We need our own AC servo motor for the feed axes on small lathes and packaging lines. The buyers are machine builders whose customers run two or three shifts in coolant mist, at up to 40 °C, and want a dead axis running again within the hour. A fitter must be able to change the position sensor with the motor still bolted on, and no repair at the plugs should mean cutting a lead. Plan on 5,000 a year. Longer, stronger versions will follow, so I want most of the tooling to carry over.

It has to hold 5 Nm at standstill, give 1,350 W at 3,000 rpm, and reach 18 Nm briefly to get an axis moving. It runs from a 400 V inverter with a 600 V link. Belts pull 600 N sideways at the middle of the shaft end, and couplings push 200 N towards the motor. I want 20,000 hours without regreasing, and IP64. There's no blown air or coolant supply at the motor. Vertical axes have their own brakes. The machines fix the interfaces: shaft height 48, an 80 j6 spigot 3 mm high, four 7 mm holes on a 100 mm circle for M6 screws put in from behind, and a plain 19 k6 x 40 shaft with an M6 centre hole. Existing cables need M23 plugs, 6-pole for power and 17-pole for signals. The drives read a sine-cosine encoder with 2,048 periods and a winding temperature sensor.

Keep it under 350 mm long with the shaft, 145 mm high over the plugs and 9.5 kg. Motors sit side by side at 110 mm centres. Aim for 330 euros to build. We're an ordinary motor works with winding, presswork, machining and grinding, and we can buy from foundries, moulders, extruders, forges, sinterers, welders, platers and electronics firms.

# The design

**1. What sizes the motor**

- Continuous duty: 5 Nm at standstill. At 3,000 rpm, 1,350 W / 314 rad/s = 4.3 Nm.
- Peak: 18 Nm.
- Shaft: 600 N sideways, 20 mm out from the flange face, and 200 N inward.
- Heat leaves only through the body and the machine's flange. That rules out an induction motor, whose rotor losses would have to leave through the air gap and the bearings. I use permanent magnets.

**2. Four poles and a 100 mm stack**

- The stator is 84 mm outside, 51 mm in the bore and 100 mm long, with 24 slots. Flux is estimated at 2.3 mWb a pole, a mean of 0.57 T over the bore.
- Peak gap flux is about 0.9 T. Slot pitch at the bore is 6.7 mm, so the 3.6 mm teeth carry 0.9 × 6.7 / 3.6 = 1.7 T. The 6.8 mm of iron behind the slots carries half a pole's flux, also 1.7 T.
- Ferrite magnets would give about 0.3 T. At the same current the stack would grow to 190 mm and the motor to about 408 mm, over the 350 limit. So the magnets are neodymium.
- Eight poles would thin the back iron but double the frequency from 100 to 200 Hz. Loss per kilogram rises two to four times, with no fan to remove it.

**3. Turns to suit the 600 V link**

- Twelve coils of 48 turns fill the slots, one leg in each. Four in series make 192 turns a phase.
- Each coil spans five slots of a six-slot pole, a winding factor of 0.966. At 1,000 rpm: 4.44 × 33.3 × 192 × 0.966 × 0.0023 × √3 = 109 V between lines. At 3,000 rpm that is 328 V, against the 424 V that the link can give.
- I take 1.67 Nm/A with warm magnets, so 3.0 A at standstill and 11 A at peak.
- Liners and wedges stand 3 mm out of each end of the stack to keep wire off the edges.

**4. A rotor that runs smoothly and holds its magnets**

- Cogging repeats every 15°. Three rows of magnets, each turned 5° from the last, cancel most of it. Skewed magnets would do the same at a higher price; here all twelve tiles are alike.
- The core packets are shrunk on with 0.025 mm of interference. That gives about 72 MPa, and at friction 0.1 even the shortest packet holds 72 × π × 24 × 33 × 0.1 × 12 = 215 Nm, against 18 Nm at peak.
- Each 26 g tile pulls outward with about 55 N at 3,000 rpm. The 0.3 mm glass band sees about 4 MPa, of the several hundred that it can bear.
- Running clearance is 0.5 mm.

**5. A body that can grow longer**

- One long cast tub needs a new die for each length. I put a plain extruded housing round the stator, between cast end rings that cover the winding ends. A longer motor reuses the section, the sheets and the castings.
- The ears need room behind them for M6 screws. Corner pockets run through the flange shield and into the front ring, leaving about 33.8 mm behind each ear. An M6 x 25 with its head takes 31, started slightly tilted.
- Four tie screws hold rings and housing together. Screws running from flange to rear shield would save two sets, but opening either end would release the stator. Separate short screws let the flange shield, with the rotor on it, or the rear shield come off while the stator stays clamped.
- The housing is shrunk on the stator with 0.16 mm of interference, which also makes the heat path. At 130 °C aluminium has outgrown steel by 0.105 mm, leaving 0.055 mm, about 5.5 MPa. At friction 0.1 it holds 5.5 × π × 84 × 100 × 0.1 × 42 = 610 Nm, 34 times the peak torque.
- Shrinking swells the housing, so its spigots are finished afterwards, true to the stator's bore.

**6. Shaft and bearings**

- The front bearing, a 6204, is fixed both ways. The rear one, a 6203, slides under a wave washer. If both were fixed, the body would outgrow the shaft by about 0.15 mm at 80 K over their 176 mm spacing and load them.
- The belt acts 42 mm ahead of the front bearing: 600 × 42 / 176 = 143 N at the rear and 743 N in front. With 12.7 kN of rating, (12,700 / 743)³ = 4,990 million turns, about 27,700 hours at 3,000 rpm.
- The inward push opposes the washer's preload of 66 × 1.4 = 92 N, so it costs the front bearing little: the 108 N left is 0.15 of the radial load, and thrust counts only from about 0.19.
- The weakest shaft section is the 19.4 mm grinding relief at the back of the front bearing: 32 × 24,200 / (π × 19.4³) = 34 MPa in bending, or about 40 MPa with the peak torque added. Even a notch factor of 4 gives 4 × 34 = 136 MPa of reversing bending, and C45 endures about 250 MPa, so it is ample.

**7. Keeping mist out without a rubbing shaft seal**

- A lip seal is tighter when new, but it wears and adds heat for 20,000 hours. A grooved steel ring runs instead in the flange with 0.3 mm of radial gap, packed with grease. The gap then turns inward along a lip, and the bearing's own seals follow.
- O-rings close the four round spigots and the rear shield's screws. Flat gaskets close the cover and both connectors.

**8. An encoder and plugs that a fitter can change**

- The encoder is bought with its own bearings. It sits on a 1:10 taper, drawn in by one M5 screw; an M6 back-off thread frees it. A slit spring plate stops its case from turning but gives with run-out.
- The winding ends in latching sockets that stand through a window in the rear shield. Each receptacle comes ready wired, and its plugs pass a 12 mm bush, so no lead is cut.
- The harness is clamped at the encoder, which takes the pull off its plug and bonds the screen.

**9. Making it at 5,000 a year**

- Flange shield, end rings, rear shield: A356, gravity die-cast. Dies cost less than pressure dies, and the seats are machined anyway. They need draft and 1.2 mm of stock on machined faces.
- Cover: A380, pressure die-cast, because it is deep, thin and little machined.
- Housing: 6063-T6 extrusion, with its screw channels extruded in.
- Sheets, bearing retainer, encoder mount: stamped.
- Shaft, sleeve, labyrinth ring, balancing plates: turned; shaft and sleeve also ground.
- Tie screws: headed, thread rolled and hardened.
- Liners, wedges, gaskets: die-cut; the first two then formed hot.
- Bought: bearings, encoder, magnets, receptacles, plugs, O-rings and standard screws.

**10. Assembly**

1. Bond the sheets, line and wind the slots, fit separators, lace the winding ends, lay on the sensor, tie on the sockets, and impregnate.
2. Heat the housing to 220 °C, drop the stator in, then finish the spigots.
3. Add the end rings and the tie screws.
4. Build the rotor: front balancing plate, three hot packets, rear plate, magnets, band. Balance and magnetise.
5. Fit the front bearing and retainer in the flange shield and press the shield on the shaft. Add circlip, sleeve and labyrinth ring, then the rear bearing. It goes on last because the press needs the bare rear shoulder.
6. Guide the rotor in, then fit the rear shield with its wave washer.
7. Fit the receptacles, latch the winding plugs, fit the encoder, plug it in and set its zero, close the cover and paint.

**11. Check against the brief**

- 5 Nm and 1,350 W: to be tested. Warm copper loss at standstill is 3 × 3.0² × 5.1 Ω = 138 W, at 9.6 A/mm². This is the tightest point. With the rotor still, one phase can carry √2 × 3.0 = 4.2 A and take twice its share of that heat; its temperature has to be worked out before release. I expect the winding ends to rise about 85 K at 3,000 rpm, to 125 °C in a 40 °C shop against class F's 155 °C, and that depends on the machine's flange taking heat.
- 18 Nm: to be tested. It won't be there at 3,000 rpm, where back-voltage and resistance already use up the link.
- Side load and push: met, at about 40 MPa in the shaft with the peak torque added, and in fatigue at 136 MPa against about 250.
- 20,000 hours: bearing fatigue met, at 27,700; grease life near 108 °C to be tested. A steady outward pull would add to the preload and shorten the life.
- IP64: to be tested, chiefly at the labyrinth.
- Length 318 mm of 350, height 128 mm of 145: met. Width with the label is 96.2 mm, so 110 mm centres: met.
- Mass: about 8.3 kg of 9.5, met; to be confirmed on the scale.
- Flange (shaft height 48, spigot 80 j6 × 3, four 7 mm holes on 100), shaft (19 k6 × 40, M6), plugs (M23, 6 and 17 poles), encoder signal (sine-cosine, 2,048 periods), temperature sensor (KTY84-130): met.
- Service: encoder change with the motor bolted on, and no cut leads: met. The hour is to be tested, since the rotor must be free to turn while the new encoder's zero is set. To reach the winding plugs the encoder comes off first, so its zero must be set again then too.
- Tooling carry-over: met for castings, sheet dies and extrusion. Shaft, tie screws, liners and wedges change length.
- 330 euros: not costed; parts, labour and tooling must be priced first. The extrusion, gravity dies, identical magnets and bought encoder serve it. The six-piece body costs extra joints.
- The hole mouths in the flange face aren't chamfered, so they need deburring.

design.py (build123d, millimetres) builds the pieces and their assembly, and ends with product, the parts list, where each made piece names the folder of its shop programs. Its other words: bodies: what moves as one, the first standing still; joins: how the copies of a body hold; joints: a tree, each at 0 in the pose drawn; cables: drawn only; order: each copy with the way it comes from, and how far; show: about six seconds of the product at work; stands: false if it is held, hung or bolted down; mounted: what a wall, door or bench holds; yearly: how many are made in a year; spec: the ratings, loads, sizes and flows of such a product; drives: what moves each axis; tools: tool points with their payload. Part 1 of 3:

FILE: design.py
"""AC servo motor: shaft height 48, 5 Nm, 3000 rpm, four poles, sine-cosine encoder, no brake, IP64.

The motor's axis is x, and the flange face is x = 0. Each round piece is built about its own z, which points to the
drive end; its y is up. Half sections are lists of (radius, z).
"""
from functools import cache
from math import cos, radians, sin, sqrt, tan

from build123d import *


# ---- Body: six pieces of one outline, from the drive end back
FRAME, BEVEL = 96, 11
AXIS_Z = FRAME / 2
FLANGE_L, FRONT_RING_L, HOUSING_L, REAR_RING_L, SHIELD_L, COVER_L = 19.5, 35, 103, 29, 39.5, 52
SEAM = 0.4  # chamfer at each joint
X_FRONT_RING = -FLANGE_L
X_HOUSING = X_FRONT_RING - FRONT_RING_L
X_REAR_RING = X_HOUSING - HOUSING_L
X_SHIELD = X_REAR_RING - REAR_RING_L
X_COVER = X_SHIELD - SHIELD_L
STOCK, COVER_STOCK = 1.2, 0.6  # on the machined faces of the gravity die castings, and of the pressure die-cast cover
DRAFT_OUT, DRAFT_IN, DRAFT_BOSS, CAST_R = 0.9, 2.4, 1.6, 1.5
LEAD = 0.5  # lead-in chamfer

# ---- Spigots between the body pieces, each with an O-ring, and the dowels that clock them
SHIELD_FIT_D, HOUSING_FIT_D, FIT_PLAY = 84, 90, 0.05  # H7 on g7
FIT_L, SEAT_L, SEAT_LEAD, FIT_BORE_R = 6, 6.5, 1, 38
CORD, GROOVE_W, GROOVE_DEPTH, GROOVE_AT = 1.5, 2.15, 1.18, 1.8
DOWEL_D, DOWEL_L, DOWEL_TIGHT_D, DOWEL_LOOSE_D, DOWEL_IN, DOWEL_HOLE_L = 3, 10, 2.98, 3.2, 5, 6.5
DOWEL_SEAT_L = DOWEL_IN + 0.5  # the reamed part ends where the dowel is to stop

# ---- Screw holes: thread -> pitch, tap drill, clearance hole
THREADS = {2.5: (0.45, 2.05, 2.9), 3: (0.5, 2.5, 3.4), 4: (0.7, 3.3, 4.5), 5: (0.8, 4.2, 5.5), 6: (1, 5, 6.6)}
DRILL_POINT, TAP_RUNOUT = 140, 2.5  # carbide drills; pitches drilled beyond the thread
CBORE_D = 7.6  # for M4 socket heads

# ---- Flange shield: IEC 60072 flange, spigot 80 j6, four holes of 7 on a 100 circle
SPIGOT_D, SPIGOT_H, BOLT_CIRCLE, BOLT_HOLE_D, EAR_T = 80, 3, 100, 7, 8.5
RECESS_D, RECESS_Z, BOSS_D, BOSS_Z = 74, -6, 50.6, -4
STEP_D, STEP_Z, LABYRINTH_BORE = 44, -6.3, 39.6
LIP_BORE, LIP_GAP, LIP_RELIEF = 31, 0.4, 0.6  # the labyrinth is packed with grease, and turns inward along a lip behind its ring
DIMPLE_CIRCLE, DIMPLE_D, DIMPLES = 52.6, 4, 8
DIMPLE_Z = -9
POCKET_AT, POCKET_R, POCKET_FLOOR_R, POCKET_L = 50, 26.1, 25.1, 22.5  # corner reliefs for the mounting bolts
SPOTFACE_D, SPOTFACE_L = 12, 0.3  # behind each ear, for an ISO 4762 M6 head
FLANGE_SCREW_CIRCLE, FLANGE_SCREW_ANGLE, FLANGE_CBORE_L = 93, 25, 5
FLANGE_SCREW_L, FLANGE_TAP_L = 25, 12
WEB_Z, FRONT_HUB_R, RIB_T = -10.5, 27.5, 3
RETAINER_CIRCLE, RETAINER_ANGLE, RETAINER_BOSS_R, RETAINER_TAP_L = 59, 22.5, 3.8, 7

# ---- End rings and stator housing
TIE_CIRCLE, TIE_CBORE_D, TIE_CBORE_L = 108, 9.5, 4
TIE_L, TIE_SHANK_D, TIE_THREAD_L, TIE_TAP_L, TIE_CHANNEL_D, RING_BORE_R = 120, 3.9, 16, 10, 5, 40.3
FLUTE_W, FLUTE_DEPTH, EXTRUSION_R = 6.5, 1.2, 1  # groove along each bevel
HOUSING_BORE, EXTRUSION_BORE = 82, 81
SHRINK = 0.16  # joined with the housing at 220 C; 16 MPa cold, and 0.055 is left at 130 C, which holds 600 Nm
NOTCH_ANGLE, NOTCH_R, NOTCH_W = 22.5, 40.6, 3.2  # keys the sheets in the stacking tool, and the stator in the shrinking fixture
PLATE_SIZE = (60, 48, 0.2)  # rating plate, on the far side

# ---- Rear shield and cover, inside
SHIELD_WALL, SHIELD_FLOOR, REAR_HUB_R, REAR_HUB_WALL, REAR_HUB_HOLE_R, SHIELD_RIB_H = 3.8, 5, 23.6, 3.5, 13.5, 11
SHIELD_SCREW_AT, SHIELD_SCREW_L, SHIELD_TAP_L = (38.5, 26.5), 16, 12.5
SCREW_SEAL_BORE, SCREW_SEAL_ROOM = 5, 1.2  # these screws stand outside the spigot's O-ring, so each has its own
WINDOW_R, WINDOW_W, WINDOW_ARC = 31.5, 9, (76, 119)
POST_AT, POST_R, POST_TAP_L, PAD_RIB_Y, PAD_RIB_R = 36, 4, 7, 42.6, 3.2
EARTH_AT, EARTH_BOSS_R, EARTH_Z, EARTH_TAP_L, EARTH_SCREW_L = (-31, 14.5), 4.5, -14, 8.5, 8
COVER_WALL, COVER_END, COVER_EDGE_R, COVER_DRAFT_OUT, WELL_DRAFT = 3.5, 3.2, 1, 0.7, 1.3
COVER_SCREW_CIRCLE, COVER_SCREW_L, COVER_GRIP, COVER_TAP_L, COVER_BOSS_R, CORNER_BOSS_R = 106, 16, 7, 10, 5.4, 4.5
COVER_DOWEL_Y, DOWEL_BOSS_R = 42.8, 3.4
COVER_GASKET_T, COVER_GASKET_ROOM, COVER_LAND, COVER_STEP_R = 1, 0.8, 1, 6  # the land round the gasket sets its squeeze

# ---- Angled receptacles: M23 x 1, flange 25 square with holes 19.8 apart
X_CONNECTOR, CONNECTOR_Y, PAD_Y = -209.5, 24.5, 47.2
BASE, BASE_T, BASE_HOLES, COLUMN, SCALLOP_R = 25, 2, 19.8, 22, 4.5
BARREL_H, COLLAR_D, THREAD_D, NOSE_D = 20.8, 24.2, 23, 21.4
COLLAR_END, THREAD_END, NOSE_END = 15, 21, 32.5  # behind the column's middle
PORT_D, PORT_L, NECK_D, INSERT_D, INSERT_FROM, INSERT_L, CONTACT_FROM, CONTACT_L = 14, 10, 12, 18.4, 17, 7, 15, 15.5
CONNECTOR_GASKET_D, CONNECTOR_GASKET_BORE, CONNECTOR_GASKET_T, CONNECTOR_GASKET_ROOM = 20.5, 16, 1, 0.8
CONNECTOR_RECESS_D = 22  # under the shell's flange; the gasket bulges outward in it
BUSH_BORE, BUSH_COLLAR_D, BUSH_COLLAR_T = 12, 15.6, 0.6  # keeps the leads off the port's edge
CONNECTOR_SCREW_L, CONNECTOR_TAP_L = 6, 4.8

# ---- Latching plugs on the receptacles' pigtails; each has its own width, and passes the port bush
ENCODER_PLUG_W, PHASE_PLUG_W, SENSOR_PLUG_W, PLUG_T, PLUG_L, PLUG_IN, PLUG_KEY, WAY_PITCH = 10.4, 9.6, 6.6, 4.4, 12, 6, 1, 3
LATCH_W, LATCH_T, BARB, BARB_Z, SOCKET_WALL = 3, 0.8, 0.5, -4.3, 0.8
PHASE_SOCKET_ANGLE, SENSOR_SOCKET_ANGLE, SOCKET_L, SOCKET_EYE = 112.5, 82.5, 24, 1.5  # laced to the end turns, they stand through the shield's window

# ---- Stator: 24 slots, twelve coils of 48 turns of 0.63 wire, star
SHEET, STACK_L, STATOR_D, STATOR_BORE = 0.5, 100, 84, 51
SHEETS = round(STACK_L / SHEET)
X_STACK = X_HOUSING - (HOUSING_L - STACK_L) / 2
X_STACK_MID = X_STACK - STACK_L / 2
SLOTS, TOOTH, SLOT_TOP, SLOT_CENTRE, SLOT_MOUTH = 24, 3.6, 26.4, 32.7, 1.8
SLOT_PITCH = 360 / SLOTS
SLOT_R = SLOT_CENTRE * sin(radians(SLOT_PITCH / 2)) - TOOTH / 2
LINER_T, LINER_L = 0.25, 106  # liners and wedges stand out of the stack, to keep the wires off its faces
WEDGE_T, WEDGE_CENTRE, WEDGE_END = 0.25, 27.7, 30  # a U that caps the wires; its legs lap the liner's by 2.5, on the inside
WEDGE_R = WEDGE_CENTRE * sin(radians(SLOT_PITCH / 2)) - TOOTH / 2 - LINER_T
COILS, COIL_SPAN = SLOTS // 2, 5 * SLOT_PITCH
HEAD_R, HEAD_W, HEAD_FROM, HEAD_TO, OVERHANG = (29, 37.3), 3, 9, 18, 6  # end turns: a spiral from one leg to the other, and some degrees past each
TAPE_T, WRAP_FROM, WRAP_W = 0.25, 2, 19
SEPARATOR_FROM, SEPARATOR_FOLD, SEPARATOR_PAST = 6.5, 3, 6  # reaches 2.5 below the end turns, folds over their top, and runs some degrees past their ends
LACING_D, SENSOR_SIZE, SPLICE_SIZE = 0.8, (9, 2.6), (10, 3)

# ---- Rotor: four poles of three tiles, each row turned a third of the cogging period
CORE_D, CORE_SEAT_D, CORE_GRIP = 42, 24, 0.025
PACKETS, KEY_RIB_W, KEY_RIB_H = (67, 66, 67), 2, 0.8  # sheets under each row of tiles, and the ribs that clock the tiles
POLES, ROW_SKEW, MAGNET_L, MAGNET_T, MAGNET_EDGE, MAGNET_ARC, MAGNET_CROWN, GLUE_LINE = 4, 5, 32.8, 3.7, 1.4, 84, 36, 0.05
BAND_T, BALANCE_D, BALANCE_T = 0.3, 46, 6  # the plates keep an insulating gap to the coils
BALANCE_GRIP = 0.04  # brass loses 0.02 of it when hot
FRONT_BALANCE_BORE, REAR_BALANCE_BORE = 24.5, CORE_SEAT_D + CORE_GRIP - BALANCE_GRIP  # the front plate clears the core's seat, and has a step of its own

# ---- Shaft: end 19 k6 x 40 with a DIN 332-D M6 centre hole
SHAFT_D, SHAFT_K6, SHAFT_L = 19, 0.008, 40
CENTRE_MOUTH_D, CENTRE_RELIEF_D, CENTRE_RELIEF_L, CENTRE_TAP_L, CENTRE_DRILL_L = 9.6, 6.4, 5, 16, 21
SLEEVE_D, LABYRINTH_D = 25, 39
FRONT_BEARING, REAR_BEARING = (20, 28.6, 47, 14), (17, 24.4, 40, 12)  # bore, inner ring, outside, width
X_FRONT_BEARING, X_REAR_BEARING, X_SHAFT_END = -15, -192, -219
JOURNAL_GRIP, BORE_PLAY, BUSH_GRIP = 0.012, 0.012, 0.03  # journals m5, bores H6
SHOULDER_D, REAR_SHOULDER_D, TAIL_D, RELIEF_W, RELIEF_DEPTH = 27, 22, 16, 2, 0.3
CLIP_T, CLIP_GROOVE_D, CLIP_GROOVE_W = 1.2, 19, 1.3  # DIN 471 for a shaft of 20
SLEEVE_COLLAR_D, LABYRINTH_L, LABYRINTH_GROOVE = 28, 6, (1.1, 1.5)
RETAINER_D, RETAINER_BORE, RETAINER_T, RETAINER_SCREW_L = 70, 41, 2.5, 8
WAVES, WAVE_D, WAVE_BORE, WAVE_T, WAVE_GAP, WAVE_PRELOAD = 3, 39, 33, 0.5, 1.5, 1.4  # its travel takes up the body's scatter, its warm growth and the bearings' play
TAPER_D, TAPER_L, TAPER, TAIL_TAP_L = 9.25, 12, 0.1, 25  # encoder seat, 1:10
TAPER_AT = 2.5  # the seat begins behind a 60 degree centre of this depth, which the shaft is turned and ground on

# ---- Encoder, with z from the shaft's end, and its spring mount
ENCODER_D, ENCODER_Z, ENCODER_L, ENCODER_CAP_L, ENCODER_SHAFT_D = 56, -3.4, 22.6, 15, 12
DISC_Z, BOARD_T, ENCODER_SEAT_Z, ENCODER_SCREW_L = -22, 1.6, -28, 50
NOSE_Z, BACK_OFF_L = TAPER_AT + TAPER_L - 1, 10  # the taper's tip, and the M6 back-off thread in it
PLUG_Y, CAP_WALL, CAP_WINDOW = 17, 1.2, (16, 13)
HARNESS_D, CLAMP_ANGLE, CLAMP_PAD_R, CLAMP_W, CLAMP_T, CLAMP_REACH, CLAMP_SCREW_L = 3.4, 35, 29.5, 6, 0.5, 6, 5
MOUNT_T, MOUNT_WINDOW, MOUNT_CORNER, MOUNT_SCREW_Y, MOUNT_SCREW_L, WING, WING_SET = 0.4, (46, 26), 1.5, 23, 5, (10, 12), 5
ARM_W, SLIT_W, SLIT_L, SLIT_R = 1.2, 1.5, 41, 0.6
MOUNT_EYE_D, MOUNT_LIFT = 7, 1  # the mount stands clear of the encoder's face, so it can give both ways
POST_SCREW_L, WASHER_T, LUG_T = 6, 0.5, 0.8


def polar(r, angle):
    return r * cos(radians(angle)), r * sin(radians(angle))


def circle_of(d, count, start):
    return [polar(d / 2, start + 360 * k / count) for k in range(count)]


def corners_of(x, y):
    return [(x, y), (-x, y), (-x, -y), (x, -y)]


def lean(depth, draft):
    return abs(depth) * tan(radians(draft))


# ---- Hole patterns, and stations that follow from the sizes
BOLT_HOLES = circle_of(BOLT_CIRCLE, 4, 45)
FLANGE_SCREWS = circle_of(FLANGE_SCREW_CIRCLE, 4, FLANGE_SCREW_ANGLE)
DIMPLE_HOLES = circle_of(DIMPLE_CIRCLE, DIMPLES, 0)
TIE_SCREWS = circle_of(TIE_CIRCLE, 4, 45)
RETAINER_SCREWS = circle_of(RETAINER_CIRCLE, 4, RETAINER_ANGLE)
SHIELD_SCREWS = corners_of(*SHIELD_SCREW_AT)
COVER_SCREWS = circle_of(COVER_SCREW_CIRCLE, 4, 45)
POSTS = circle_of(2 * POST_AT, 2, 0)
MOUNT_SCREWS = circle_of(2 * MOUNT_SCREW_Y, 2, 90)
COVER_DOWELS = circle_of(2 * COVER_DOWEL_Y, 2, 90)
SHIELD_DOWEL = polar(FLANGE_SCREW_CIRCLE / 2, -90 - FLANGE_SCREW_ANGLE)
HOUSING_DOWEL = polar(50, -58)
PORTS = [(side * CONNECTOR_Y, X_CONNECTOR - X_SHIELD) for side in (-1, 1)]  # x and z in the rear shield
PORT_SCREWS = [(x + u, z + v) for x, z in PORTS for u, v in corners_of(BASE_HOLES / 2, BASE_HOLES / 2)]
POWER_CONTACTS = circle_of(9.2, 6, 30)
SIGNAL_CONTACTS = circle_of(13, 11, 90) + circle_of(6.8, 5, 90) + [(0, 0)]
X_FRONT_SHOULDER = X_FRONT_BEARING - FRONT_BEARING[3]
X_REAR_CORE = X_STACK - STACK_L
REAR_SEAT_Z = X_REAR_BEARING - REAR_BEARING[3] - WAVE_GAP - X_SHIELD
REAR_HUB_Z = REAR_SEAT_Z - REAR_HUB_WALL
POST_Z = X_SHAFT_END + ENCODER_Z + MOUNT_LIFT + MOUNT_T - X_SHIELD
BOARD_Z = ENCODER_Z - ENCODER_L
CLAMP_Z = BOARD_Z - ENCODER_CAP_L / 2
SLEEVE_L = -X_FRONT_BEARING - CLIP_T
LIP_Z = STEP_Z - LABYRINTH_L - LIP_GAP
TAIL_CENTRE_D = TAPER_D + 2 * lean(TAPER_AT, 30)
FLANGE_HUB_Z = X_FRONT_SHOULDER + 0.15  # the retainer bears on the outer ring first, also on one that is 0.12 under its width


# ---- Sketches and cutters that several pieces share
def half_section(points, rounded=(), radius=CAST_R):
    """A half section in the XZ plane; the corners listed in rounded get a radius."""
    with BuildSketch(Plane.XZ) as section:
        Polygon(*points, align=None)
        if rounded:
            fillet([section.vertices().sort_by_distance((*points[k], 0))[0] for k in rounded], radius)
    return section.sketch


def outline_points(inset=0):
    """The body's square with its bevels, so far inside the full size."""
    a = FRAME / 2 - inset
    b = FRAME / 2 - BEVEL - inset * tan(radians(22.5))
    return [(a, -b), (a, b), (b, a), (-b, a), (-a, b), (-a, -b), (-b, -a), (b, -a)]


def outline(z, inset=0):
    with BuildSketch(Plane.XY.offset(z)) as sketch:
        Polygon(*outline_points(inset), align=None)
    return sketch.sketch


def cast_block(z_wide, z_narrow, stock):
    """Sections of a drafted block: stock on both faces, and the seam's chamfer cast on the narrow one."""
    way = 1 if z_wide > z_narrow else -1
    inset = lean(z_wide - z_narrow, DRAFT_OUT)
    return [outline(z_wide + way * stock, -lean(stock, DRAFT_OUT)), outline(z_narrow + way * SEAM, inset),
            outline(z_narrow - way * stock, inset + SEAM + stock)]


def post(r, z_tip, z_root, draft=DRAFT_BOSS):
    """A drafted boss or core pin, of radius r at its tip."""
    return half_section([(0, z_tip), (r, z_tip), (r + lean(z_tip - z_root, draft), z_root), (0, z_root)])


def rib(r0, r1, z_tip, z_root, thickness=RIB_T):
    """A drafted rib along x, from radius r0 to r1."""
    a, b = thickness / 2, thickness / 2 + lean(z_tip - z_root, DRAFT_IN)
    with BuildPart() as web:
        with BuildSketch(Plane.YZ.offset(r0)):
            Polygon((-a, z_tip), (a, z_tip), (b, z_root), (-b, z_root), align=None)
        extrude(amount=r1 - r0, dir=(1, 0, 0))
    return web.part


def revolved(section):
    with BuildPart() as solid:
        revolve(section, Axis.Z)
    return solid.part


def drilled(d, depth):
    """A blind hole down from z = 0, with the drill's point."""
    return revolved(half_section([(0, 0), (d / 2, 0), (d / 2, -depth), (0, -depth - point_of(d))]))


def point_of(d):
    return d / 2 / tan(radians(DRILL_POINT / 2))


def tap_drill_depth(thread, depth):
    return depth + TAP_RUNOUT * THREADS[thread][0]


def tapped(thread, depth):
    """A blind tapped hole down from z = 0: the thread at its major diameter, then the tap drill."""
    core, end = THREADS[thread][1] / 2, tap_drill_depth(thread, depth)
    return revolved(half_section([(0, 0), (thread / 2, 0), (thread / 2, -depth), (core, -depth), (core, -end), (0, -end - point_of(2 * core))]))


def on_front(z, points):
    """Places for holes that go into a face looking to the drive end."""
    return Locations(*[(x, y, z) for x, y in points])


def on_rear(z, points):
    return Locations(*[Location((x, y, z), (180, 0, 0)) for x, y in points])


def rim_at(part, z):
    """The outer edges of the machined face at z."""
    return max(part.faces().filter_by(Plane.XY).filter_by_position(Axis.Z, z - 0.01, z + 0.01), key=lambda f: f.area).outer_wire().edges()


def spigot(d, z, way, groove=True):
    """A spigot from its root on the face z to its tip, with the O-ring's groove and a lead-in."""
    r = (d - FIT_PLAY) / 2
    root = [(r, GROOVE_AT), (r - GROOVE_DEPTH, GROOVE_AT), (r - GROOVE_DEPTH, GROOVE_AT + GROOVE_W), (r, GROOVE_AT + GROOVE_W)]
    return [(x, z + way * h) for x, h in [(r, 0), *(root if groove else []), (r, FIT_L - LEAD), (r - LEAD, FIT_L)]]


def seat(d, z, way, length=SEAT_L):
    """The bore that takes a spigot, from its mouth in the face z to its bottom; the O-ring enters over 25 degrees."""
    return [(d / 2 + LEAD, z), (d / 2, z + way * SEAT_LEAD), (d / 2, z + way * length)]


# ---- Flange shield
FLANGE_FRONT = [(SPIGOT_D / 2 - LEAD, SPIGOT_H), (SPIGOT_D / 2, SPIGOT_H - LEAD), (SPIGOT_D / 2, 0)]
FLANGE_STEP = [(STEP_D / 2, BOSS_Z), (STEP_D / 2, STEP_Z), (LABYRINTH_BORE / 2, STEP_Z), (LABYRINTH_BORE / 2, LIP_Z)]
FLANGE_BORE = [((FRONT_BEARING[2] + BORE_PLAY) / 2 + LEAD, FLANGE_HUB_Z), ((FRONT_BEARING[2] + BORE_PLAY) / 2, FLANGE_HUB_Z + SEAT_LEAD),
               ((FRONT_BEARING[2] + BORE_PLAY) / 2, X_FRONT_BEARING), (RETAINER_BORE / 2, X_FRONT_BEARING), (RETAINER_BORE / 2 - LIP_RELIEF, X_FRONT_BEARING + LIP_RELIEF),
               (LIP_BORE / 2, X_FRONT_BEARING + LIP_RELIEF), (LIP_BORE / 2, LIP_Z)]
BOSS_FOOT_R = BOSS_D / 2 + BOSS_Z - RECESS_Z
OUTSIDE = FRAME  # a radius beyond every piece


@cache
def flange_casting():
    fit_z, hub_z = -FLANGE_L - FIT_L - STOCK, FLANGE_HUB_Z - STOCK
    bearing_r, lip_r, bore_r = (d / 2 - STOCK for d in (FRONT_BEARING[2], LIP_BORE, LABYRINTH_BORE))
    with BuildPart() as casting:
        loft(cast_block(0, -FLANGE_L, STOCK), ruled=True)
        revolve(post(SPIGOT_D / 2 + STOCK, SPIGOT_H + STOCK, 0, DRAFT_IN), Axis.Z)
        revolve(post(SHIELD_FIT_D / 2 + STOCK, fit_z, -FLANGE_L, DRAFT_IN), Axis.Z)
        # recess in front, with its boss
        revolve(half_section([(0, SPIGOT_H + STOCK), (RECESS_D / 2 - STOCK, SPIGOT_H + STOCK), (RECESS_D / 2 - STOCK - 0.4, RECESS_Z + STOCK),
                              (BOSS_FOOT_R + STOCK / 2, RECESS_Z + STOCK), (BOSS_D / 2 + STOCK / 2, BOSS_Z + STOCK), (0, BOSS_Z + STOCK)], [2], 0.8), Axis.Z, mode=Mode.SUBTRACT)
        # room behind the web, and the bearing hub that stands in it
        hub_foot = FRONT_HUB_R + lean(hub_z - WEB_Z, DRAFT_BOSS)
        revolve(post(FRONT_HUB_R, hub_z, WEB_Z), Axis.Z)
        revolve(half_section([(FIT_BORE_R, fit_z), (FIT_BORE_R - lean(fit_z - WEB_Z, DRAFT_IN), WEB_Z), (hub_foot, WEB_Z), (FRONT_HUB_R, hub_z), (FIT_BORE_R, hub_z)], [1, 2]),
                Axis.Z, mode=Mode.SUBTRACT)
        with on_front(0, RETAINER_SCREWS):
            add(revolved(post(RETAINER_BOSS_R, hub_z, WEB_Z + 1)))
        with PolarLocations(0, 8, RETAINER_ANGLE):
            add(rib(FRONT_HUB_R - 1, FIT_BORE_R + 0.5, -FLANGE_L, WEB_Z + 1))
        revolve(half_section([(0, hub_z), (bearing_r, hub_z), (bearing_r - lean(FRONT_BEARING[3], DRAFT_IN), X_FRONT_BEARING - STOCK), (lip_r, X_FRONT_BEARING - STOCK),
                              (lip_r - 0.3, LIP_Z + STOCK), (bore_r - 0.4, LIP_Z + STOCK), (bore_r, BOSS_Z + STOCK), (0, BOSS_Z + STOCK)], [2, 5], 0.8), Axis.Z, mode=Mode.SUBTRACT)
        # corner reliefs behind the ears
        with on_front(0, corners_of(POCKET_AT, POCKET_AT)):
            add(revolved(half_section([(0, -EAR_T), (POCKET_FLOOR_R, -EAR_T), (POCKET_R, -FLANGE_L), (POCKET_R + 0.2, -FLANGE_L - 2), (0, -FLANGE_L - 2)], [1])), mode=Mode.SUBTRACT)
    return casting.part


def make_flange_shield():
    with BuildPart() as flange:
        add(flange_casting())
        front = [(OUTSIDE, 0), (OUTSIDE, 10), (0, 10), (0, LIP_Z), *FLANGE_STEP[::-1], (BOSS_D / 2, BOSS_Z), (BOSS_FOOT_R, RECESS_Z), (RECESS_D / 2, RECESS_Z), (RECESS_D / 2, SPIGOT_H)]
        revolve(half_section(front + FLANGE_FRONT), Axis.Z, mode=Mode.SUBTRACT)
        rear = [(OUTSIDE, -FLANGE_L), *spigot(SHIELD_FIT_D, -FLANGE_L, -1), (FIT_BORE_R - 1, -FLANGE_L - FIT_L), (FIT_BORE_R - 1, FLANGE_HUB_Z)]
        revolve(half_section(rear + FLANGE_BORE + [(0, LIP_Z), (0, -40), (OUTSIDE, -40)]), Axis.Z, mode=Mode.SUBTRACT)
        chamfer(rim_at(flange.part, 0), SEAM)
        with on_front(0, BOLT_HOLES):
            Hole(BOLT_HOLE_D / 2, EAR_T + 1)
        with on_rear(SPOTFACE_L - EAR_T, BOLT_HOLES):
            Cylinder(SPOTFACE_D / 2, FLANGE_L, align=(Align.CENTER, Align.CENTER, Align.MIN), mode=Mode.SUBTRACT)
        with on_front(0, FLANGE_SCREWS):
            CounterBoreHole(THREADS[4][2] / 2, CBORE_D / 2, FLANGE_CBORE_L)
        with on_front(DIMPLE_Z, DIMPLE_HOLES):
            Cylinder(DIMPLE_D / 2, -DIMPLE_Z, align=(Align.CENTER, Align.CENTER, Align.MIN), mode=Mode.SUBTRACT)
        with on_rear(FLANGE_HUB_Z, RETAINER_SCREWS):
            add(tapped(3, RETAINER_TAP_L), mode=Mode.SUBTRACT)
        with on_rear(-FLANGE_L, [SHIELD_DOWEL]):
            add(drilled(DOWEL_LOOSE_D, DOWEL_HOLE_L), mode=Mode.SUBTRACT)
    return flange.part


# ---- End rings: they cover the end turns and clamp the stator housing between them
def ring_core(length):
    """The cast bore, whose two cores meet in its middle."""
    waist = -length / 2
    ends = [(RING_BORE_R + lean(z - waist, DRAFT_IN), z) for z in (STOCK, -length - STOCK)]
    return half_section([(0, STOCK), ends[0], (RING_BORE_R, waist), ends[1], (0, -length - STOCK)])


def cast_seat(z, way):
    """The cast seat for the stator housing's spigot, with its stock."""
    r, bottom = HOUSING_FIT_D / 2 - STOCK, z + way * (SEAT_L - STOCK)
    return half_section([(0, z - way * STOCK), (r, z - way * STOCK), (r - 0.45, bottom), (0, bottom)], [2], 0.8)


def turned_end(d, z, way, length=SEAT_L):
    """What the lathe takes from one end of a ring: the face and the seat. The shield's seat runs right through, so that one cut bores both."""
    return half_section([(OUTSIDE, z), *seat(d, z, way, length), (0, z + way * length), (0, z - way * 5), (OUTSIDE, z - way * 5)])


@cache
def front_ring_casting():
    with BuildPart() as casting:
        loft(cast_block(-FRONT_RING_L, 0, STOCK), ruled=True)
        revolve(ring_core(FRONT_RING_L), Axis.Z, mode=Mode.SUBTRACT)
        revolve(cast_seat(-FRONT_RING_L, 1), Axis.Z, mode=Mode.SUBTRACT)
        with on_front(0, corners_of(POCKET_AT, POCKET_AT)):
            add(revolved(half_section([(0, 2), (POCKET_R + 0.1, 2), (POCKET_FLOOR_R, -POCKET_L), (0, -POCKET_L)], [2])), mode=Mode.SUBTRACT)
    return casting.part


def make_front_ring():
    with BuildPart() as ring:
        add(front_ring_casting())
        revolve(turned_end(SHIELD_FIT_D, 0, -1, FRONT_RING_L), Axis.Z, mode=Mode.SUBTRACT)
        revolve(turned_end(HOUSING_FIT_D, -FRONT_RING_L, 1), Axis.Z, mode=Mode.SUBTRACT)
        chamfer(rim_at(ring.part, -FRONT_RING_L), SEAM)
        with on_front(0, FLANGE_SCREWS):
            add(tapped(4, FLANGE_TAP_L), mode=Mode.SUBTRACT)
        with on_front(-POCKET_L, TIE_SCREWS):
            CounterBoreHole(THREADS[4][2] / 2, TIE_CBORE_D / 2, TIE_CBORE_L)
        with on_front(0, [SHIELD_DOWEL]):
            add(drilled(DOWEL_TIGHT_D, DOWEL_SEAT_L), mode=Mode.SUBTRACT)
        with on_rear(-FRONT_RING_L, [HOUSING_DOWEL]):
            add(drilled(DOWEL_TIGHT_D, DOWEL_SEAT_L), mode=Mode.SUBTRACT)
    return ring.part


@cache
def rear_ring_casting():
    with BuildPart() as casting:
        loft(cast_block(0, -REAR_RING_L, STOCK), ruled=True)
        revolve(ring_core(REAR_RING_L), Axis.Z, mode=Mode.SUBTRACT)
        revolve(cast_seat(0, -1), Axis.Z, mode=Mode.SUBTRACT)
    return casting.part


def make_rear_ring():
    with BuildPart() as ring:
        add(rear_ring_casting())
        revolve(turned_end(HOUSING_FIT_D, 0, -1), Axis.Z, mode=Mode.SUBTRACT)
        revolve(turned_end(SHIELD_FIT_D, -REAR_RING_L, 1, REAR_RING_L), Axis.Z, mode=Mode.SUBTRACT)
        chamfer(rim_at(ring.part, 0), SEAM)
        with on_front(0, TIE_SCREWS):
            add(tapped(4, TIE_TAP_L), mode=Mode.SUBTRACT)
        with on_rear(-REAR_RING_L, SHIELD_SCREWS):
            add(tapped(4, SHIELD_TAP_L), mode=Mode.SUBTRACT)
        with on_front(0, [HOUSING_DOWEL]):
            add(drilled(DOWEL_TIGHT_D, DOWEL_SEAT_L), mode=Mode.SUBTRACT)
        with on_rear(-REAR_RING_L, [SHIELD_DOWEL]):
            add(drilled(DOWEL_TIGHT_D, DOWEL_SEAT_L), mode=Mode.SUBTRACT)
    return ring.part


# ---- Stator housing: an extrusion with four screw channels, bored for a shrink fit. Its spigots are finished with the stator in, true to its bore
STATOR_SEAT_R = (STATOR_D - SHRINK) / 2
HOUSING_SEAT = [(STATOR_SEAT_R + LEAD, -HOUSING_L - FIT_L), (STATOR_SEAT_R, -HOUSING_L - FIT_L + SEAT_LEAD), (STATOR_SEAT_R, X_STACK - X_HOUSING),
                (HOUSING_BORE / 2, X_STACK - X_HOUSING), (HOUSING_BORE / 2, FIT_L)]


def extrusion_points():
    """The body's outline with a flat-bottomed flute along each bevel."""
    reach, half = (FRAME - BEVEL) / sqrt(2), BEVEL / sqrt(2)
    corner = [(reach, -half), (reach, -FLUTE_W / 2), (reach - FLUTE_DEPTH, FLUTE_DEPTH - FLUTE_W / 2),
              (reach - FLUTE_DEPTH, FLUTE_W / 2 - FLUTE_DEPTH), (reach, FLUTE_W / 2), (reach, half)]
    return [tuple(Vector(p).rotate(Axis.Z, 45 + 90 * k))[:2] for k in range(4) for p in corner]


def extrusion_section(z=0):
    with BuildSketch(Plane.XY.offset(z)) as section:
        Polygon(*extrusion_points(), align=None)
        fillet(section.vertices(), EXTRUSION_R)
        Circle(EXTRUSION_BORE / 2, mode=Mode.SUBTRACT)
        with Locations(*TIE_SCREWS):
            Circle(TIE_CHANNEL_D / 2, mode=Mode.SUBTRACT)
    return section.sketch


def make_stator_housing():
    with BuildPart() as housing:
        extrude(extrusion_section(FIT_L), amount=-HOUSING_L - 2 * FIT_L)
        for z, way in ((0, 1), (-HOUSING_L, -1)):
            points = spigot(HOUSING_FIT_D, z, way)
            revolve(half_section([(OUTSIDE, z), *points, (OUTSIDE, points[-1][1])]), Axis.Z, mode=Mode.SUBTRACT)
        revolve(half_section([(0, -HOUSING_L - FIT_L), *HOUSING_SEAT, (0, FIT_L)]), Axis.Z, mode=Mode.SUBTRACT)
        with on_front(0, [HOUSING_DOWEL]):
            add(drilled(DOWEL_LOOSE_D, DOWEL_HOLE_L), mode=Mode.SUBTRACT)
        with on_rear(-HOUSING_L, [HOUSING_DOWEL]):
            add(drilled(DOWEL_LOOSE_D, DOWEL_HOLE_L), mode=Mode.SUBTRACT)
    return housing.part


TIE_HEAD_D, TIE_HEAD_H, TIE_KEY, TIE_SOCKET_L = 7, 4, 3, 2.2  # the head of ISO 4762 M4
TIE_FLANGE_D, TIE_FLANGE_T = 9, 1.2  # spreads the warm 5 kN to 105 MPa on the casting
TIE_HEAD = [(0, TIE_HEAD_H), (TIE_HEAD_D / 2 - 0.4, TIE_HEAD_H), (TIE_HEAD_D / 2, TIE_HEAD_H - 0.4), (TIE_HEAD_D / 2, TIE_FLANGE_T + 0.4), (TIE_FLANGE_D / 2, TIE_FLANGE_T),
            (TIE_FLANGE_D / 2, 0), (TIE_SHANK_D / 2 + 0.2, 0), (TIE_SHANK_D / 2, -0.2)]
TIE_BLANK_R = (4 - 0.65 * THREADS[4][0]) / 2
TIE_NECK = [(TIE_SHANK_D / 2, TIE_THREAD_L + 2 - TIE_L), (TIE_BLANK_R, TIE_THREAD_L + 1 - TIE_L)]


def make_tie_screw():
    """Longer than stock screws, with a flanged head and a rolled M4 thread; class 10.9, since the warm housing adds 2 kN to its 3 kN."""
    with BuildPart() as screw:
        revolve(half_section([*TIE_HEAD, *TIE_NECK, (TIE_BLANK_R, TIE_THREAD_L - TIE_L), (2, TIE_THREAD_L - TIE_L), (2, -TIE_L), (0, -TIE_L)]), Axis.Z)
        with BuildSketch(Plane.XY.offset(TIE_HEAD_H)):
            RegularPolygon(TIE_KEY / 2, 6, major_radius=False)
        extrude(amount=-TIE_SOCKET_L, mode=Mode.SUBTRACT)
    return screw.part


# ---- Rear shield: a tub open to the rear, with the floating bearing's hub, a window for the stator's sockets and two connector pads
REAR_BORE_R = (REAR_BEARING[2] + BORE_PLAY) / 2
SHIELD_BORE = [(REAR_BORE_R + LEAD, 0), (REAR_BORE_R, -SEAT_LEAD), (REAR_BORE_R, REAR_SEAT_Z), (REAR_HUB_HOLE_R - 1, REAR_SEAT_Z)]


def window(z, width):
    with BuildSketch(Plane.XY.offset(z)) as slot:
        SlotArc(Edge.make_circle(WINDOW_R, start_angle=WINDOW_ARC[0], end_angle=WINDOW_ARC[1]), width)
    return slot.sketch


def room_points(wall, inset=0):
    """The inside of the rear shield or the cover: its corners are filled out to the cover's screws."""
    a = FRAME / 2 - wall - inset
    b = (COVER_SCREW_CIRCLE / 2 - inset) * sqrt(2) - a
    return [(a, -b), (a, b), (b, a), (-b, a), (-a, b), (-a, -b), (-b, -a), (b, -a)]


def hollow(z_open, z_floor, wall, draft):
    """That room with its draft, and a radius in its corners and round its floor."""
    with BuildPart() as room:
        for z in (z_open, z_floor):
            with BuildSketch(Plane.XY.offset(z)):
                Polygon(*room_points(wall, lean(z - z_open, draft)), align=None)
        loft(ruled=True)
        mouth = room.edges().filter_by_position(Axis.Z, z_open - 0.01, z_open + 0.01)
        fillet([edge for edge in room.edges() if edge not in mouth], CAST_R)
    return room.part


@cache
def shield_casting():
    rim_z, floor_z, root_z, bore_r = -SHIELD_L - STOCK, -SHIELD_FLOOR, -SHIELD_FLOOR + 1, REAR_BORE_R - STOCK
    wall_r = FRAME / 2 - SHIELD_WALL + 1
    with BuildPart() as casting:
        loft(cast_block(-SHIELD_L, 0, STOCK), ruled=True)
        revolve(post(SHIELD_FIT_D / 2 + STOCK, FIT_L + STOCK, 0, DRAFT_IN), Axis.Z)
        revolve(half_section([(0, FIT_L + STOCK), (FIT_BORE_R, FIT_L + STOCK), (FIT_BORE_R - 0.5, 0), (0, 0)], [2]), Axis.Z, mode=Mode.SUBTRACT)
        add(hollow(rim_z, floor_z, SHIELD_WALL, DRAFT_BOSS), mode=Mode.SUBTRACT)
        # bearing hub and its ribs
        foot = REAR_HUB_R + lean(REAR_HUB_Z - floor_z, DRAFT_BOSS)
        revolve(half_section([(0, root_z), (foot + 2, root_z), (foot + 2, floor_z), (foot, floor_z), (REAR_HUB_R, REAR_HUB_Z), (0, REAR_HUB_Z)], [3, 4]), Axis.Z)
        with PolarLocations(0, 4, 45):
            add(rib(REAR_HUB_R - 1, COVER_SCREW_CIRCLE / 2, -SHIELD_RIB_H, root_z))
        with PolarLocations(0, 3, 180, 270):
            add(rib(REAR_HUB_R - 1, wall_r, -SHIELD_RIB_H, root_z))
        # bosses for the cover, the connectors' screws, the encoder's mount and the earth lug
        with on_front(0, COVER_SCREWS):
            add(revolved(post(CORNER_BOSS_R, rim_z, root_z)))
        with on_front(0, [(x, PAD_RIB_Y) for x in sorted({x for x, z in PORT_SCREWS})]):
            add(revolved(post(PAD_RIB_R, rim_z, root_z)))
        with on_front(0, COVER_DOWELS):
            add(revolved(post(DOWEL_BOSS_R, rim_z, root_z)))
        with on_front(0, POSTS):
            add(revolved(post(POST_R, POST_Z - STOCK, root_z)))
        with PolarLocations(0, 2):
            add(rib(POST_AT, wall_r, POST_Z + 2, root_z, 2 * POST_R - 2))
        with on_front(0, [SHIELD_DOWEL]):
            add(revolved(post(PAD_RIB_R, -DOWEL_HOLE_L - 2.5, root_z)))
        with on_front(0, [EARTH_AT]):
            add(revolved(post(EARTH_BOSS_R, EARTH_Z - STOCK, root_z)))
        # cored bearing bore, shaft hole and window
        revolve(half_section([(0, 0), (bore_r, 0), (bore_r - lean(REAR_SEAT_Z, DRAFT_IN), REAR_SEAT_Z + STOCK), (REAR_HUB_HOLE_R + 0.4, REAR_SEAT_Z + STOCK),
                              (REAR_HUB_HOLE_R, REAR_HUB_Z), (0, REAR_HUB_Z)], [2], 0.8), Axis.Z, mode=Mode.SUBTRACT)
        loft([window(0, WINDOW_W), window(floor_z - 1, WINDOW_W + 1)], ruled=True, mode=Mode.SUBTRACT)
    return casting.part


def make_rear_shield():
    with BuildPart() as shield:
        add(shield_casting())
        revolve(half_section([(OUTSIDE, 0), *spigot(SHIELD_FIT_D, 0, 1), (0, FIT_L), (0, 10), (OUTSIDE, 10)]), Axis.Z, mode=Mode.SUBTRACT)
        revolve(half_section([(0, 0), *SHIELD_BORE, (0, REAR_SEAT_Z)]), Axis.Z, mode=Mode.SUBTRACT)
        split(bisect_by=Plane.XY.offset(-SHIELD_L), keep=Keep.TOP)
        chamfer(rim_at(shield.part, -SHIELD_L), SEAM)
        with on_front(0, SHIELD_SCREWS):
            CounterBoreHole(THREADS[4][2] / 2, SCREW_SEAL_BORE / 2 + CORD, SCREW_SEAL_ROOM, SHIELD_FLOOR + 1)
        with on_front(0, [SHIELD_DOWEL]):
            add(drilled(DOWEL_LOOSE_D, DOWEL_HOLE_L), mode=Mode.SUBTRACT)
        with on_rear(-SHIELD_L, COVER_SCREWS):
            add(tapped(4, COVER_TAP_L), mode=Mode.SUBTRACT)
        with on_rear(-SHIELD_L, COVER_DOWELS):
            add(drilled(DOWEL_TIGHT_D, DOWEL_SEAT_L), mode=Mode.SUBTRACT)
        for z, points, radius, thread, depth in ((POST_Z, POSTS, POST_R, 3, POST_TAP_L), (EARTH_Z, [EARTH_AT], EARTH_BOSS_R, 4, EARTH_TAP_L)):
            with on_rear(z, points):
                Cylinder(radius + 0.5, STOCK + 1, align=(Align.CENTER, Align.CENTER, Align.MIN), mode=Mode.SUBTRACT)
                add(tapped(thread, depth), mode=Mode.SUBTRACT)
        # connector pads
        top = Plane((0, PAD_Y, 0), x_dir=(1, 0, 0), z_dir=(0, 1, 0))
        with BuildSketch(top), Locations(*[(x, -z) for x, z in PORTS]):
            RectangleRounded(BASE + 1, BASE + 1, 3)
        extrude(amount=2, mode=Mode.SUBTRACT)
        with Locations(top), Locations(*[(x, -z) for x, z in PORTS]):
            Hole(PORT_D / 2, PORT_L)
        with Locations(top), Locations(*[(x, -z) for x, z in PORT_SCREWS]):
            add(tapped(2.5, CONNECTOR_TAP_L), mode=Mode.SUBTRACT)
    return shield.part


# ---- Encoder cover and its gasket
@cache
def cover_casting():
    floor_z = COVER_END - COVER_L
    with BuildPart() as casting:
        loft([outline(COVER_STOCK), outline(-COVER_L, lean(COVER_L, COVER_DRAFT_OUT))], ruled=True)
        fillet(casting.edges().group_by(Axis.Z)[0], COVER_EDGE_R)
        add(hollow(COVER_STOCK, floor_z, COVER_WALL, WELL_DRAFT), mode=Mode.SUBTRACT)
        with on_front(0, COVER_DOWELS):
            add(revolved(post(DOWEL_BOSS_R, COVER_STOCK, floor_z - 1, WELL_DRAFT)))
        with on_front(0, COVER_SCREWS):  # the screws' heads lie in cored wells
            add(revolved(post(COVER_BOSS_R, COVER_STOCK, floor_z - 1, COVER_DRAFT_OUT + 0.3)))
            add(revolved(post(CBORE_D / 2, -COVER_GRIP, -COVER_L - 1, WELL_DRAFT)), mode=Mode.SUBTRACT)
            add(revolved(post(THREADS[4][2] / 2 - 0.7, COVER_STOCK, -COVER_GRIP, DRAFT_IN)), mode=Mode.SUBTRACT)
    return casting.part


def gasket_outline(play=0):
    with BuildSketch() as sketch:
        Polygon(*outline_points(SEAM + COVER_LAND + play), align=None)
        fillet(sketch.vertices(), COVER_STEP_R)
    return sketch.sketch


def make_cover():
    with BuildPart() as cover:
        add(cover_casting())
        split(bisect_by=Plane.XY, keep=Keep.BOTTOM)
        chamfer(rim_at(cover.part, 0), SEAM)
        extrude(gasket_outline(), amount=COVER_GASKET_ROOM, dir=(0, 0, -1), mode=Mode.SUBTRACT)
        with on_front(0, COVER_SCREWS):
            Hole(THREADS[4][2] / 2, COVER_GRIP + 1)
        with on_front(0, COVER_DOWELS):
            add(drilled(DOWEL_LOOSE_D, DOWEL_HOLE_L), mode=Mode.SUBTRACT)
    return cover.part


def make_cover_gasket():
    with BuildPart() as gasket:
        with BuildSketch():
            Rectangle(FRAME, FRAME)
            Polygon(*room_points(SHIELD_WALL), align=None, mode=Mode.SUBTRACT)
            with Locations(*COVER_SCREWS):
                Circle(COVER_BOSS_R)
            with Locations(*COVER_DOWELS):
                Circle(DOWEL_BOSS_R + 1.3)
            add(gasket_outline(0.1), mode=Mode.INTERSECT)
            with Locations(*COVER_SCREWS):
                Circle(THREADS[4][2] / 2, mode=Mode.SUBTRACT)
            with Locations(*COVER_DOWELS):
                Circle(DOWEL_LOOSE_D / 2, mode=Mode.SUBTRACT)
        extrude(amount=COVER_GASKET_T)
    return gasket.part


def make_connector_gasket():
    with BuildPart() as gasket:
        with BuildSketch():
            Circle(CONNECTOR_GASKET_D / 2)
            Circle(CONNECTOR_GASKET_BORE / 2, mode=Mode.SUBTRACT)
        extrude(amount=CONNECTOR_GASKET_T)
    return gasket.part


# ---- Stator
def slot_half_width(x, inset=0):
    return x * tan(radians(SLOT_PITCH / 2)) - (TOOTH / 2 + inset) / cos(radians(SLOT_PITCH / 2))


def slot_section(top, inset=0, z=0):
    """A slot on the x axis between parallel teeth, from x = top to its round bottom, so far inside the iron."""
    r = SLOT_R - inset
    x, y = polar(r, 90 + SLOT_PITCH / 2)
    with BuildSketch(Plane.XY.offset(z)) as section:
        with BuildLine():
            Polyline((SLOT_CENTRE + x, y), (top, slot_half_width(top, inset)), (top, -slot_half_width(top, inset)), (SLOT_CENTRE + x, -y))
            ThreePointArc((SLOT_CENTRE + x, -y), (SLOT_CENTRE + r, 0), (SLOT_CENTRE + x, y))
        make_face()
    return section.sketch


def make_stator_sheet():
    with BuildPart() as sheet:
        with BuildSketch():
            Circle(STATOR_D / 2)
            Circle(STATOR_BORE / 2, mode=Mode.SUBTRACT)
            with PolarLocations(0, SLOTS):
                add(slot_section(SLOT_TOP), mode=Mode.SUBTRACT)
            with PolarLocations(STATOR_BORE / 2, SLOTS):
                Rectangle(3, SLOT_MOUTH, mode=Mode.SUBTRACT)
            with PolarLocations(NOTCH_R, 1, NOTCH_ANGLE):  # behind a tooth
                Rectangle(3, NOTCH_W, align=(Align.MIN, Align.CENTER), mode=Mode.SUBTRACT)
        extrude(amount=SHEET)
    return sheet.part


def make_slot_liner():
    """Reaches up to the tooth tips."""
    with BuildPart() as liner:
        extrude(slot_section(SLOT_TOP), amount=LINER_L / 2, both=True)
        extrude(slot_section(SLOT_TOP - 1, LINER_T), amount=LINER_L / 2, both=True, mode=Mode.SUBTRACT)
    return liner.part


def wedge_section(inset, end):
    """The top of a lined slot, from the wedge's round back to x = end, so far inside the wedge's outside."""
    r, width = WEDGE_R - inset, slot_half_width(end, LINER_T + inset)
    x, y = polar(r, 90 + SLOT_PITCH / 2)
    with BuildSketch() as section:
        with BuildLine():
            Polyline((WEDGE_CENTRE + x, y), (end, width), (end, -width), (WEDGE_CENTRE + x, -y))
            ThreePointArc((WEDGE_CENTRE + x, -y), (WEDGE_CENTRE - r, 0), (WEDGE_CENTRE + x, y))
        make_face()
    return section.sketch


def make_slot_wedge():
    """Its back lies on the tooth tips; the way from the wires to the iron leads 3.8 along the liner."""
    with BuildPart() as wedge:
        extrude(wedge_section(0, WEDGE_END), amount=LINER_L / 2, both=True)
        extrude(wedge_section(WEDGE_T, WEDGE_END + 1), amount=LINER_L / 2, both=True, mode=Mode.SUBTRACT)
    return wedge.part


def head_radius(angle):
    return HEAD_R[0] + (HEAD_R[1] - HEAD_R[0]) * angle / COIL_SPAN

def head_section(start, end, width, z, shift=0):
    """A stretch of a coil's end turns between two angles, in arcs of about two slots."""
    steps = 2 * max(round((end - start) / (2 * SLOT_PITCH)), 1)
    angles = [start + (end - start) * k / steps for k in range(steps + 1)]
    inner, outer = ([polar(head_radius(a) + shift + side * width / 2, a) for a in angles] for side in (-1, 1))
    with BuildSketch(Plane.XY.offset(z)) as section:
        with BuildLine():
            for corner, flank in ((outer[-1], inner[::-1]), (inner[0], outer)):
                Line(corner, flank[0])
                for k in range(0, steps, 2):
                    ThreePointArc(*flank[k:k + 3])
        make_face()
    return section.sketch


def make_coil():
    """48 turns as one bundle: two legs five slots apart, and end turns that spiral outward past their neighbours"""
    leg_end, lap_end = LINER_L / 2 + 0.5, WEDGE_END + 0.05
    with BuildPart() as coil:
        with BuildSketch() as legs, PolarLocations(0, 2, 0, COIL_SPAN, endpoint=True):
            add(slot_section(lap_end, LINER_T))
            add(wedge_section(WEDGE_T, lap_end))
        extrude(legs.sketch, amount=leg_end, both=True)
        for way in (1, -1):
            extrude(head_section(-OVERHANG, COIL_SPAN + OVERHANG, HEAD_W, way * (STACK_L / 2 + HEAD_FROM)), amount=HEAD_TO - HEAD_FROM, dir=(0, 0, way))
            for angle in (0, COIL_SPAN):
                leg = slot_section(WEDGE_CENTRE - WEDGE_R + WEDGE_T, LINER_T, way * leg_end).rotate(Axis.Z, angle)
                neck = head_section(angle - OVERHANG + 1, angle + OVERHANG - 1, HEAD_W - 0.5, way * (STACK_L / 2 + SEPARATOR_FROM))
                loft([leg, neck], ruled=True)
                extrude(neck, amount=HEAD_FROM - SEPARATOR_FROM, dir=(0, 0, way))
    return coil.part


def make_phase_separator(front=False):
    """Stands on the inside of a coil's end turns and is folded over those of the next phase; z = 0 is the stack's face.
    Below it the coils part for their slots, and stay 2.5 apart."""
    arc, top = (2 * SLOT_PITCH - OVERHANG - SEPARATOR_PAST, COIL_SPAN + OVERHANG + SEPARATOR_PAST), -HEAD_TO - TAPE_T
    with BuildPart() as separator:
        extrude(head_section(*arc, TAPE_T, -SEPARATOR_FROM, -(HEAD_W + TAPE_T) / 2), amount=HEAD_TO - SEPARATOR_FROM, dir=(0, 0, -1))
        extrude(head_section(*arc, SEPARATOR_FOLD, top, -(HEAD_W + SEPARATOR_FOLD) / 2), amount=TAPE_T, dir=(0, 0, 1))
        if front:
            mirror(about=Plane.XY, mode=Mode.REPLACE)
    return separator.part


def make_end_turn_wrap():
    """Insulates the end turns from the housing, which is as near as 1.9."""
    r = head_radius(COIL_SPAN + OVERHANG) + HEAD_W / 2
    with BuildPart() as wrap:
        with BuildSketch():
            Circle(r + TAPE_T)
            Circle(r, mode=Mode.SUBTRACT)
        extrude(amount=WRAP_W / 2, both=True)
    return wrap.part


LACING_SPAN = (head_radius(SLOT_PITCH / 2) - HEAD_W / 2, head_radius(COIL_SPAN - SLOT_PITCH / 2) + HEAD_W / 2)
SOCKET_LACING_SPAN = (head_radius(1.5 * SLOT_PITCH) - HEAD_W / 2 - SEPARATOR_FOLD, head_radius(COIL_SPAN + SLOT_PITCH / 2) - HEAD_W / 2)


def make_lacing(inner, outer, over=0):
    """One turn round the end turns, over a tooth, with z from the stack's face; the turns at each end are one cord"""
    top = HEAD_TO + TAPE_T + over
    with BuildPart() as turn:
        with BuildSketch(Plane.XZ), Locations(((inner + outer) / 2, (SEPARATOR_FROM + top) / 2)):
            RectangleRounded(outer - inner + 2 * LACING_D + 0.1, top - SEPARATOR_FROM + 2 * LACING_D, LACING_D)
            Rectangle(outer - inner + 0.1, top - SEPARATOR_FROM, mode=Mode.SUBTRACT)
        extrude(amount=LACING_D / 2, both=True)
    return turn.part


def make_sleeved_bead(length, width):
    """The temperature sensor, or the star point's splice, in its insulating sleeve, pressed flat on the end turns."""
    with BuildPart() as bead:
        with BuildSketch():
            SlotOverall(length, width, rotation=90)
        extrude(amount=-width)
    return bead.part


# ---- Rotor
def relief(r, z, way):
    """A grinding relief in a journal of radius r at the shoulder z, listed from the journal toward the shoulder."""
    return [(r, z + way * RELIEF_W), (r - RELIEF_DEPTH, z + way * RELIEF_W), (r - RELIEF_DEPTH, z)]


FRONT_JOURNAL_R, REAR_JOURNAL_R = (FRONT_BEARING[0] + JOURNAL_GRIP) / 2, (REAR_BEARING[0] + JOURNAL_GRIP) / 2
CORE_SEAT_R, PLATE_SEAT_R = (CORE_SEAT_D + CORE_GRIP) / 2, (FRONT_BALANCE_BORE + BALANCE_GRIP) / 2
PLATE_STEP = [(CORE_SEAT_R, X_STACK), (PLATE_SEAT_R, X_STACK + 0.7)]
X_CORE_SHOULDER, X_CORE_SEAT_END = X_STACK + BALANCE_T, X_REAR_CORE - BALANCE_T - 2
X_REAR_JOURNAL_END = X_REAR_BEARING - REAR_BEARING[3] - 1


def shaft_front(stock=0, grooves=True):
    """The shaft's outside from the drive end to its collar."""
    end, journal = (SHAFT_D + SHAFT_K6) / 2 + stock, FRONT_JOURNAL_R + stock
    clip = [(journal, X_FRONT_BEARING + CLIP_GROOVE_W), (CLIP_GROOVE_D / 2, X_FRONT_BEARING + CLIP_GROOVE_W), (CLIP_GROOVE_D / 2, X_FRONT_BEARING), (journal, X_FRONT_BEARING)]
    return [(SHAFT_D / 2 - LEAD, SHAFT_L), (end, SHAFT_L - LEAD - stock), *(relief(end, 0, 1) + [(journal - 0.3, 0)] if grooves else [(end, journal - end - 0.3 - stock)]),
            (journal, -0.3 - stock), *(clip + relief(journal, X_FRONT_SHOULDER, 1) if grooves else [(journal, X_FRONT_SHOULDER)]),
            (SHOULDER_D / 2 - LEAD, X_FRONT_SHOULDER), (SHOULDER_D / 2, X_FRONT_SHOULDER - LEAD)]


def shaft_rear(stock=0, grooves=True):
    """The shaft's outside from the encoder end to its collar."""
    journal, core, plate = REAR_JOURNAL_R + stock, CORE_SEAT_R + stock, PLATE_SEAT_R + stock
    return [(TAIL_D / 2 - LEAD, X_SHAFT_END), (TAIL_D / 2, X_SHAFT_END + LEAD), (TAIL_D / 2, X_REAR_JOURNAL_END - 1), (journal, X_REAR_JOURNAL_END + 2 * stock),
            *(relief(journal, X_REAR_BEARING, -1) if grooves else [(journal, X_REAR_BEARING)]),
            (REAR_SHOULDER_D / 2 - LEAD, X_REAR_BEARING), (REAR_SHOULDER_D / 2, X_REAR_BEARING + LEAD), (REAR_SHOULDER_D / 2, X_CORE_SEAT_END - 3), (core, X_CORE_SEAT_END + 3 * stock),
            *[(r + stock, z) for r, z in PLATE_STEP], *(relief(plate, X_CORE_SHOULDER, -1) if grooves else [(plate, X_CORE_SHOULDER)]),
            (SHOULDER_D / 2 - 0.3, X_CORE_SHOULDER), (SHOULDER_D / 2, X_CORE_SHOULDER + 0.3)]


def taper_r(depth):
    """The encoder seat's radius, so far inside the shaft's end."""
    return (TAPER_D - TAPER * (depth - TAPER_AT)) / 2


def centre_cone(mouth):
    return revolved(half_section([(0, 0), (mouth / 2, 0), (0, -mouth / 2 / tan(radians(30)))]))


def make_shaft():
    seat_l = TAPER_AT + TAPER_L
    with BuildPart() as shaft:
        revolve(half_section([(0, SHAFT_L), *shaft_front(), *shaft_rear()[::-1], (0, X_SHAFT_END)]), Axis.Z)
        with on_front(SHAFT_L, [(0, 0)]):
            add(tapped(6, CENTRE_TAP_L), mode=Mode.SUBTRACT)
            add(drilled(THREADS[6][1], CENTRE_DRILL_L), mode=Mode.SUBTRACT)
            add(drilled(CENTRE_RELIEF_D, CENTRE_RELIEF_L), mode=Mode.SUBTRACT)
            add(centre_cone(CENTRE_MOUTH_D), mode=Mode.SUBTRACT)
        with on_rear(X_SHAFT_END, [(0, 0)]):
            add(tapped(5, TAIL_TAP_L), mode=Mode.SUBTRACT)
            add(revolved(half_section([(0, 0), (taper_r(0), 0), (taper_r(seat_l), -seat_l), (0, -seat_l)])), mode=Mode.SUBTRACT)
            add(centre_cone(TAIL_CENTRE_D), mode=Mode.SUBTRACT)
    return shaft.part


def make_rotor_sheet():
    with BuildPart() as sheet:
        with BuildSketch():
            Circle(CORE_D / 2)
            with PolarLocations(CORE_D / 2, POLES, 180 / POLES):  # between the poles; the stacking and fitting tools key on them too
                RectangleRounded(2 * KEY_RIB_H, KEY_RIB_W, 0.3)
            Circle(CORE_SEAT_D / 2, mode=Mode.SUBTRACT)
        extrude(amount=SHEET)
    return sheet.part


def make_magnet():
    """A tile that thins toward its edges, for a nearly sinusoidal field. Its thickness counts from the core, with the glue."""
    r, half, crown = CORE_D / 2, MAGNET_ARC / 2, MAGNET_CROWN / 2
    with BuildPart() as tile:
        with BuildSketch():
            with BuildLine():
                CenterArc((0, 0), r + GLUE_LINE, -half, MAGNET_ARC)
                CenterArc((0, 0), r + MAGNET_T, -crown, MAGNET_CROWN)
                for side in (1, -1):
                    Line(polar(r + GLUE_LINE, side * half), polar(r + MAGNET_EDGE, side * half))
                    TangentArc(polar(r + MAGNET_T, side * crown), polar(r + MAGNET_EDGE, side * half), tangent=polar(1, side * (crown + 90)))
            make_face()
        extrude(amount=MAGNET_L / 2, both=True)
    return tile.part


def make_rotor_band():
    """Turned to size between the shaft's centres once it has cured."""
    with BuildPart() as band:
        with BuildSketch():
            Circle(CORE_D / 2 + MAGNET_T + BAND_T)
            Circle(CORE_D / 2 + MAGNET_T, mode=Mode.SUBTRACT)
        extrude(amount=STACK_L / 2, both=True)
    return band.part


def bush_bore(d, length, edge=0.3):
    """A chamfered bore from z = 0 down."""
    return [(d / 2 + edge, 0), (d / 2, -edge), (d / 2, edge - length), (d / 2 + edge, -length)]


BALANCE_OUTSIDE = [(BALANCE_D / 2 - LEAD, 0), (BALANCE_D / 2, -LEAD), (BALANCE_D / 2, LEAD - BALANCE_T), (BALANCE_D / 2 - LEAD, -BALANCE_T)]
SLEEVE_BORE, SLEEVE_R = FRONT_BEARING[0] - 0.02, (SLEEVE_D + BUSH_GRIP) / 2
SLEEVE_OUTSIDE = [(SLEEVE_R - LEAD, 0), (SLEEVE_R, -LEAD), (SLEEVE_R, STEP_Z - LABYRINTH_L), (SLEEVE_COLLAR_D / 2, STEP_Z - LABYRINTH_L), (SLEEVE_COLLAR_D / 2, -SLEEVE_L)]
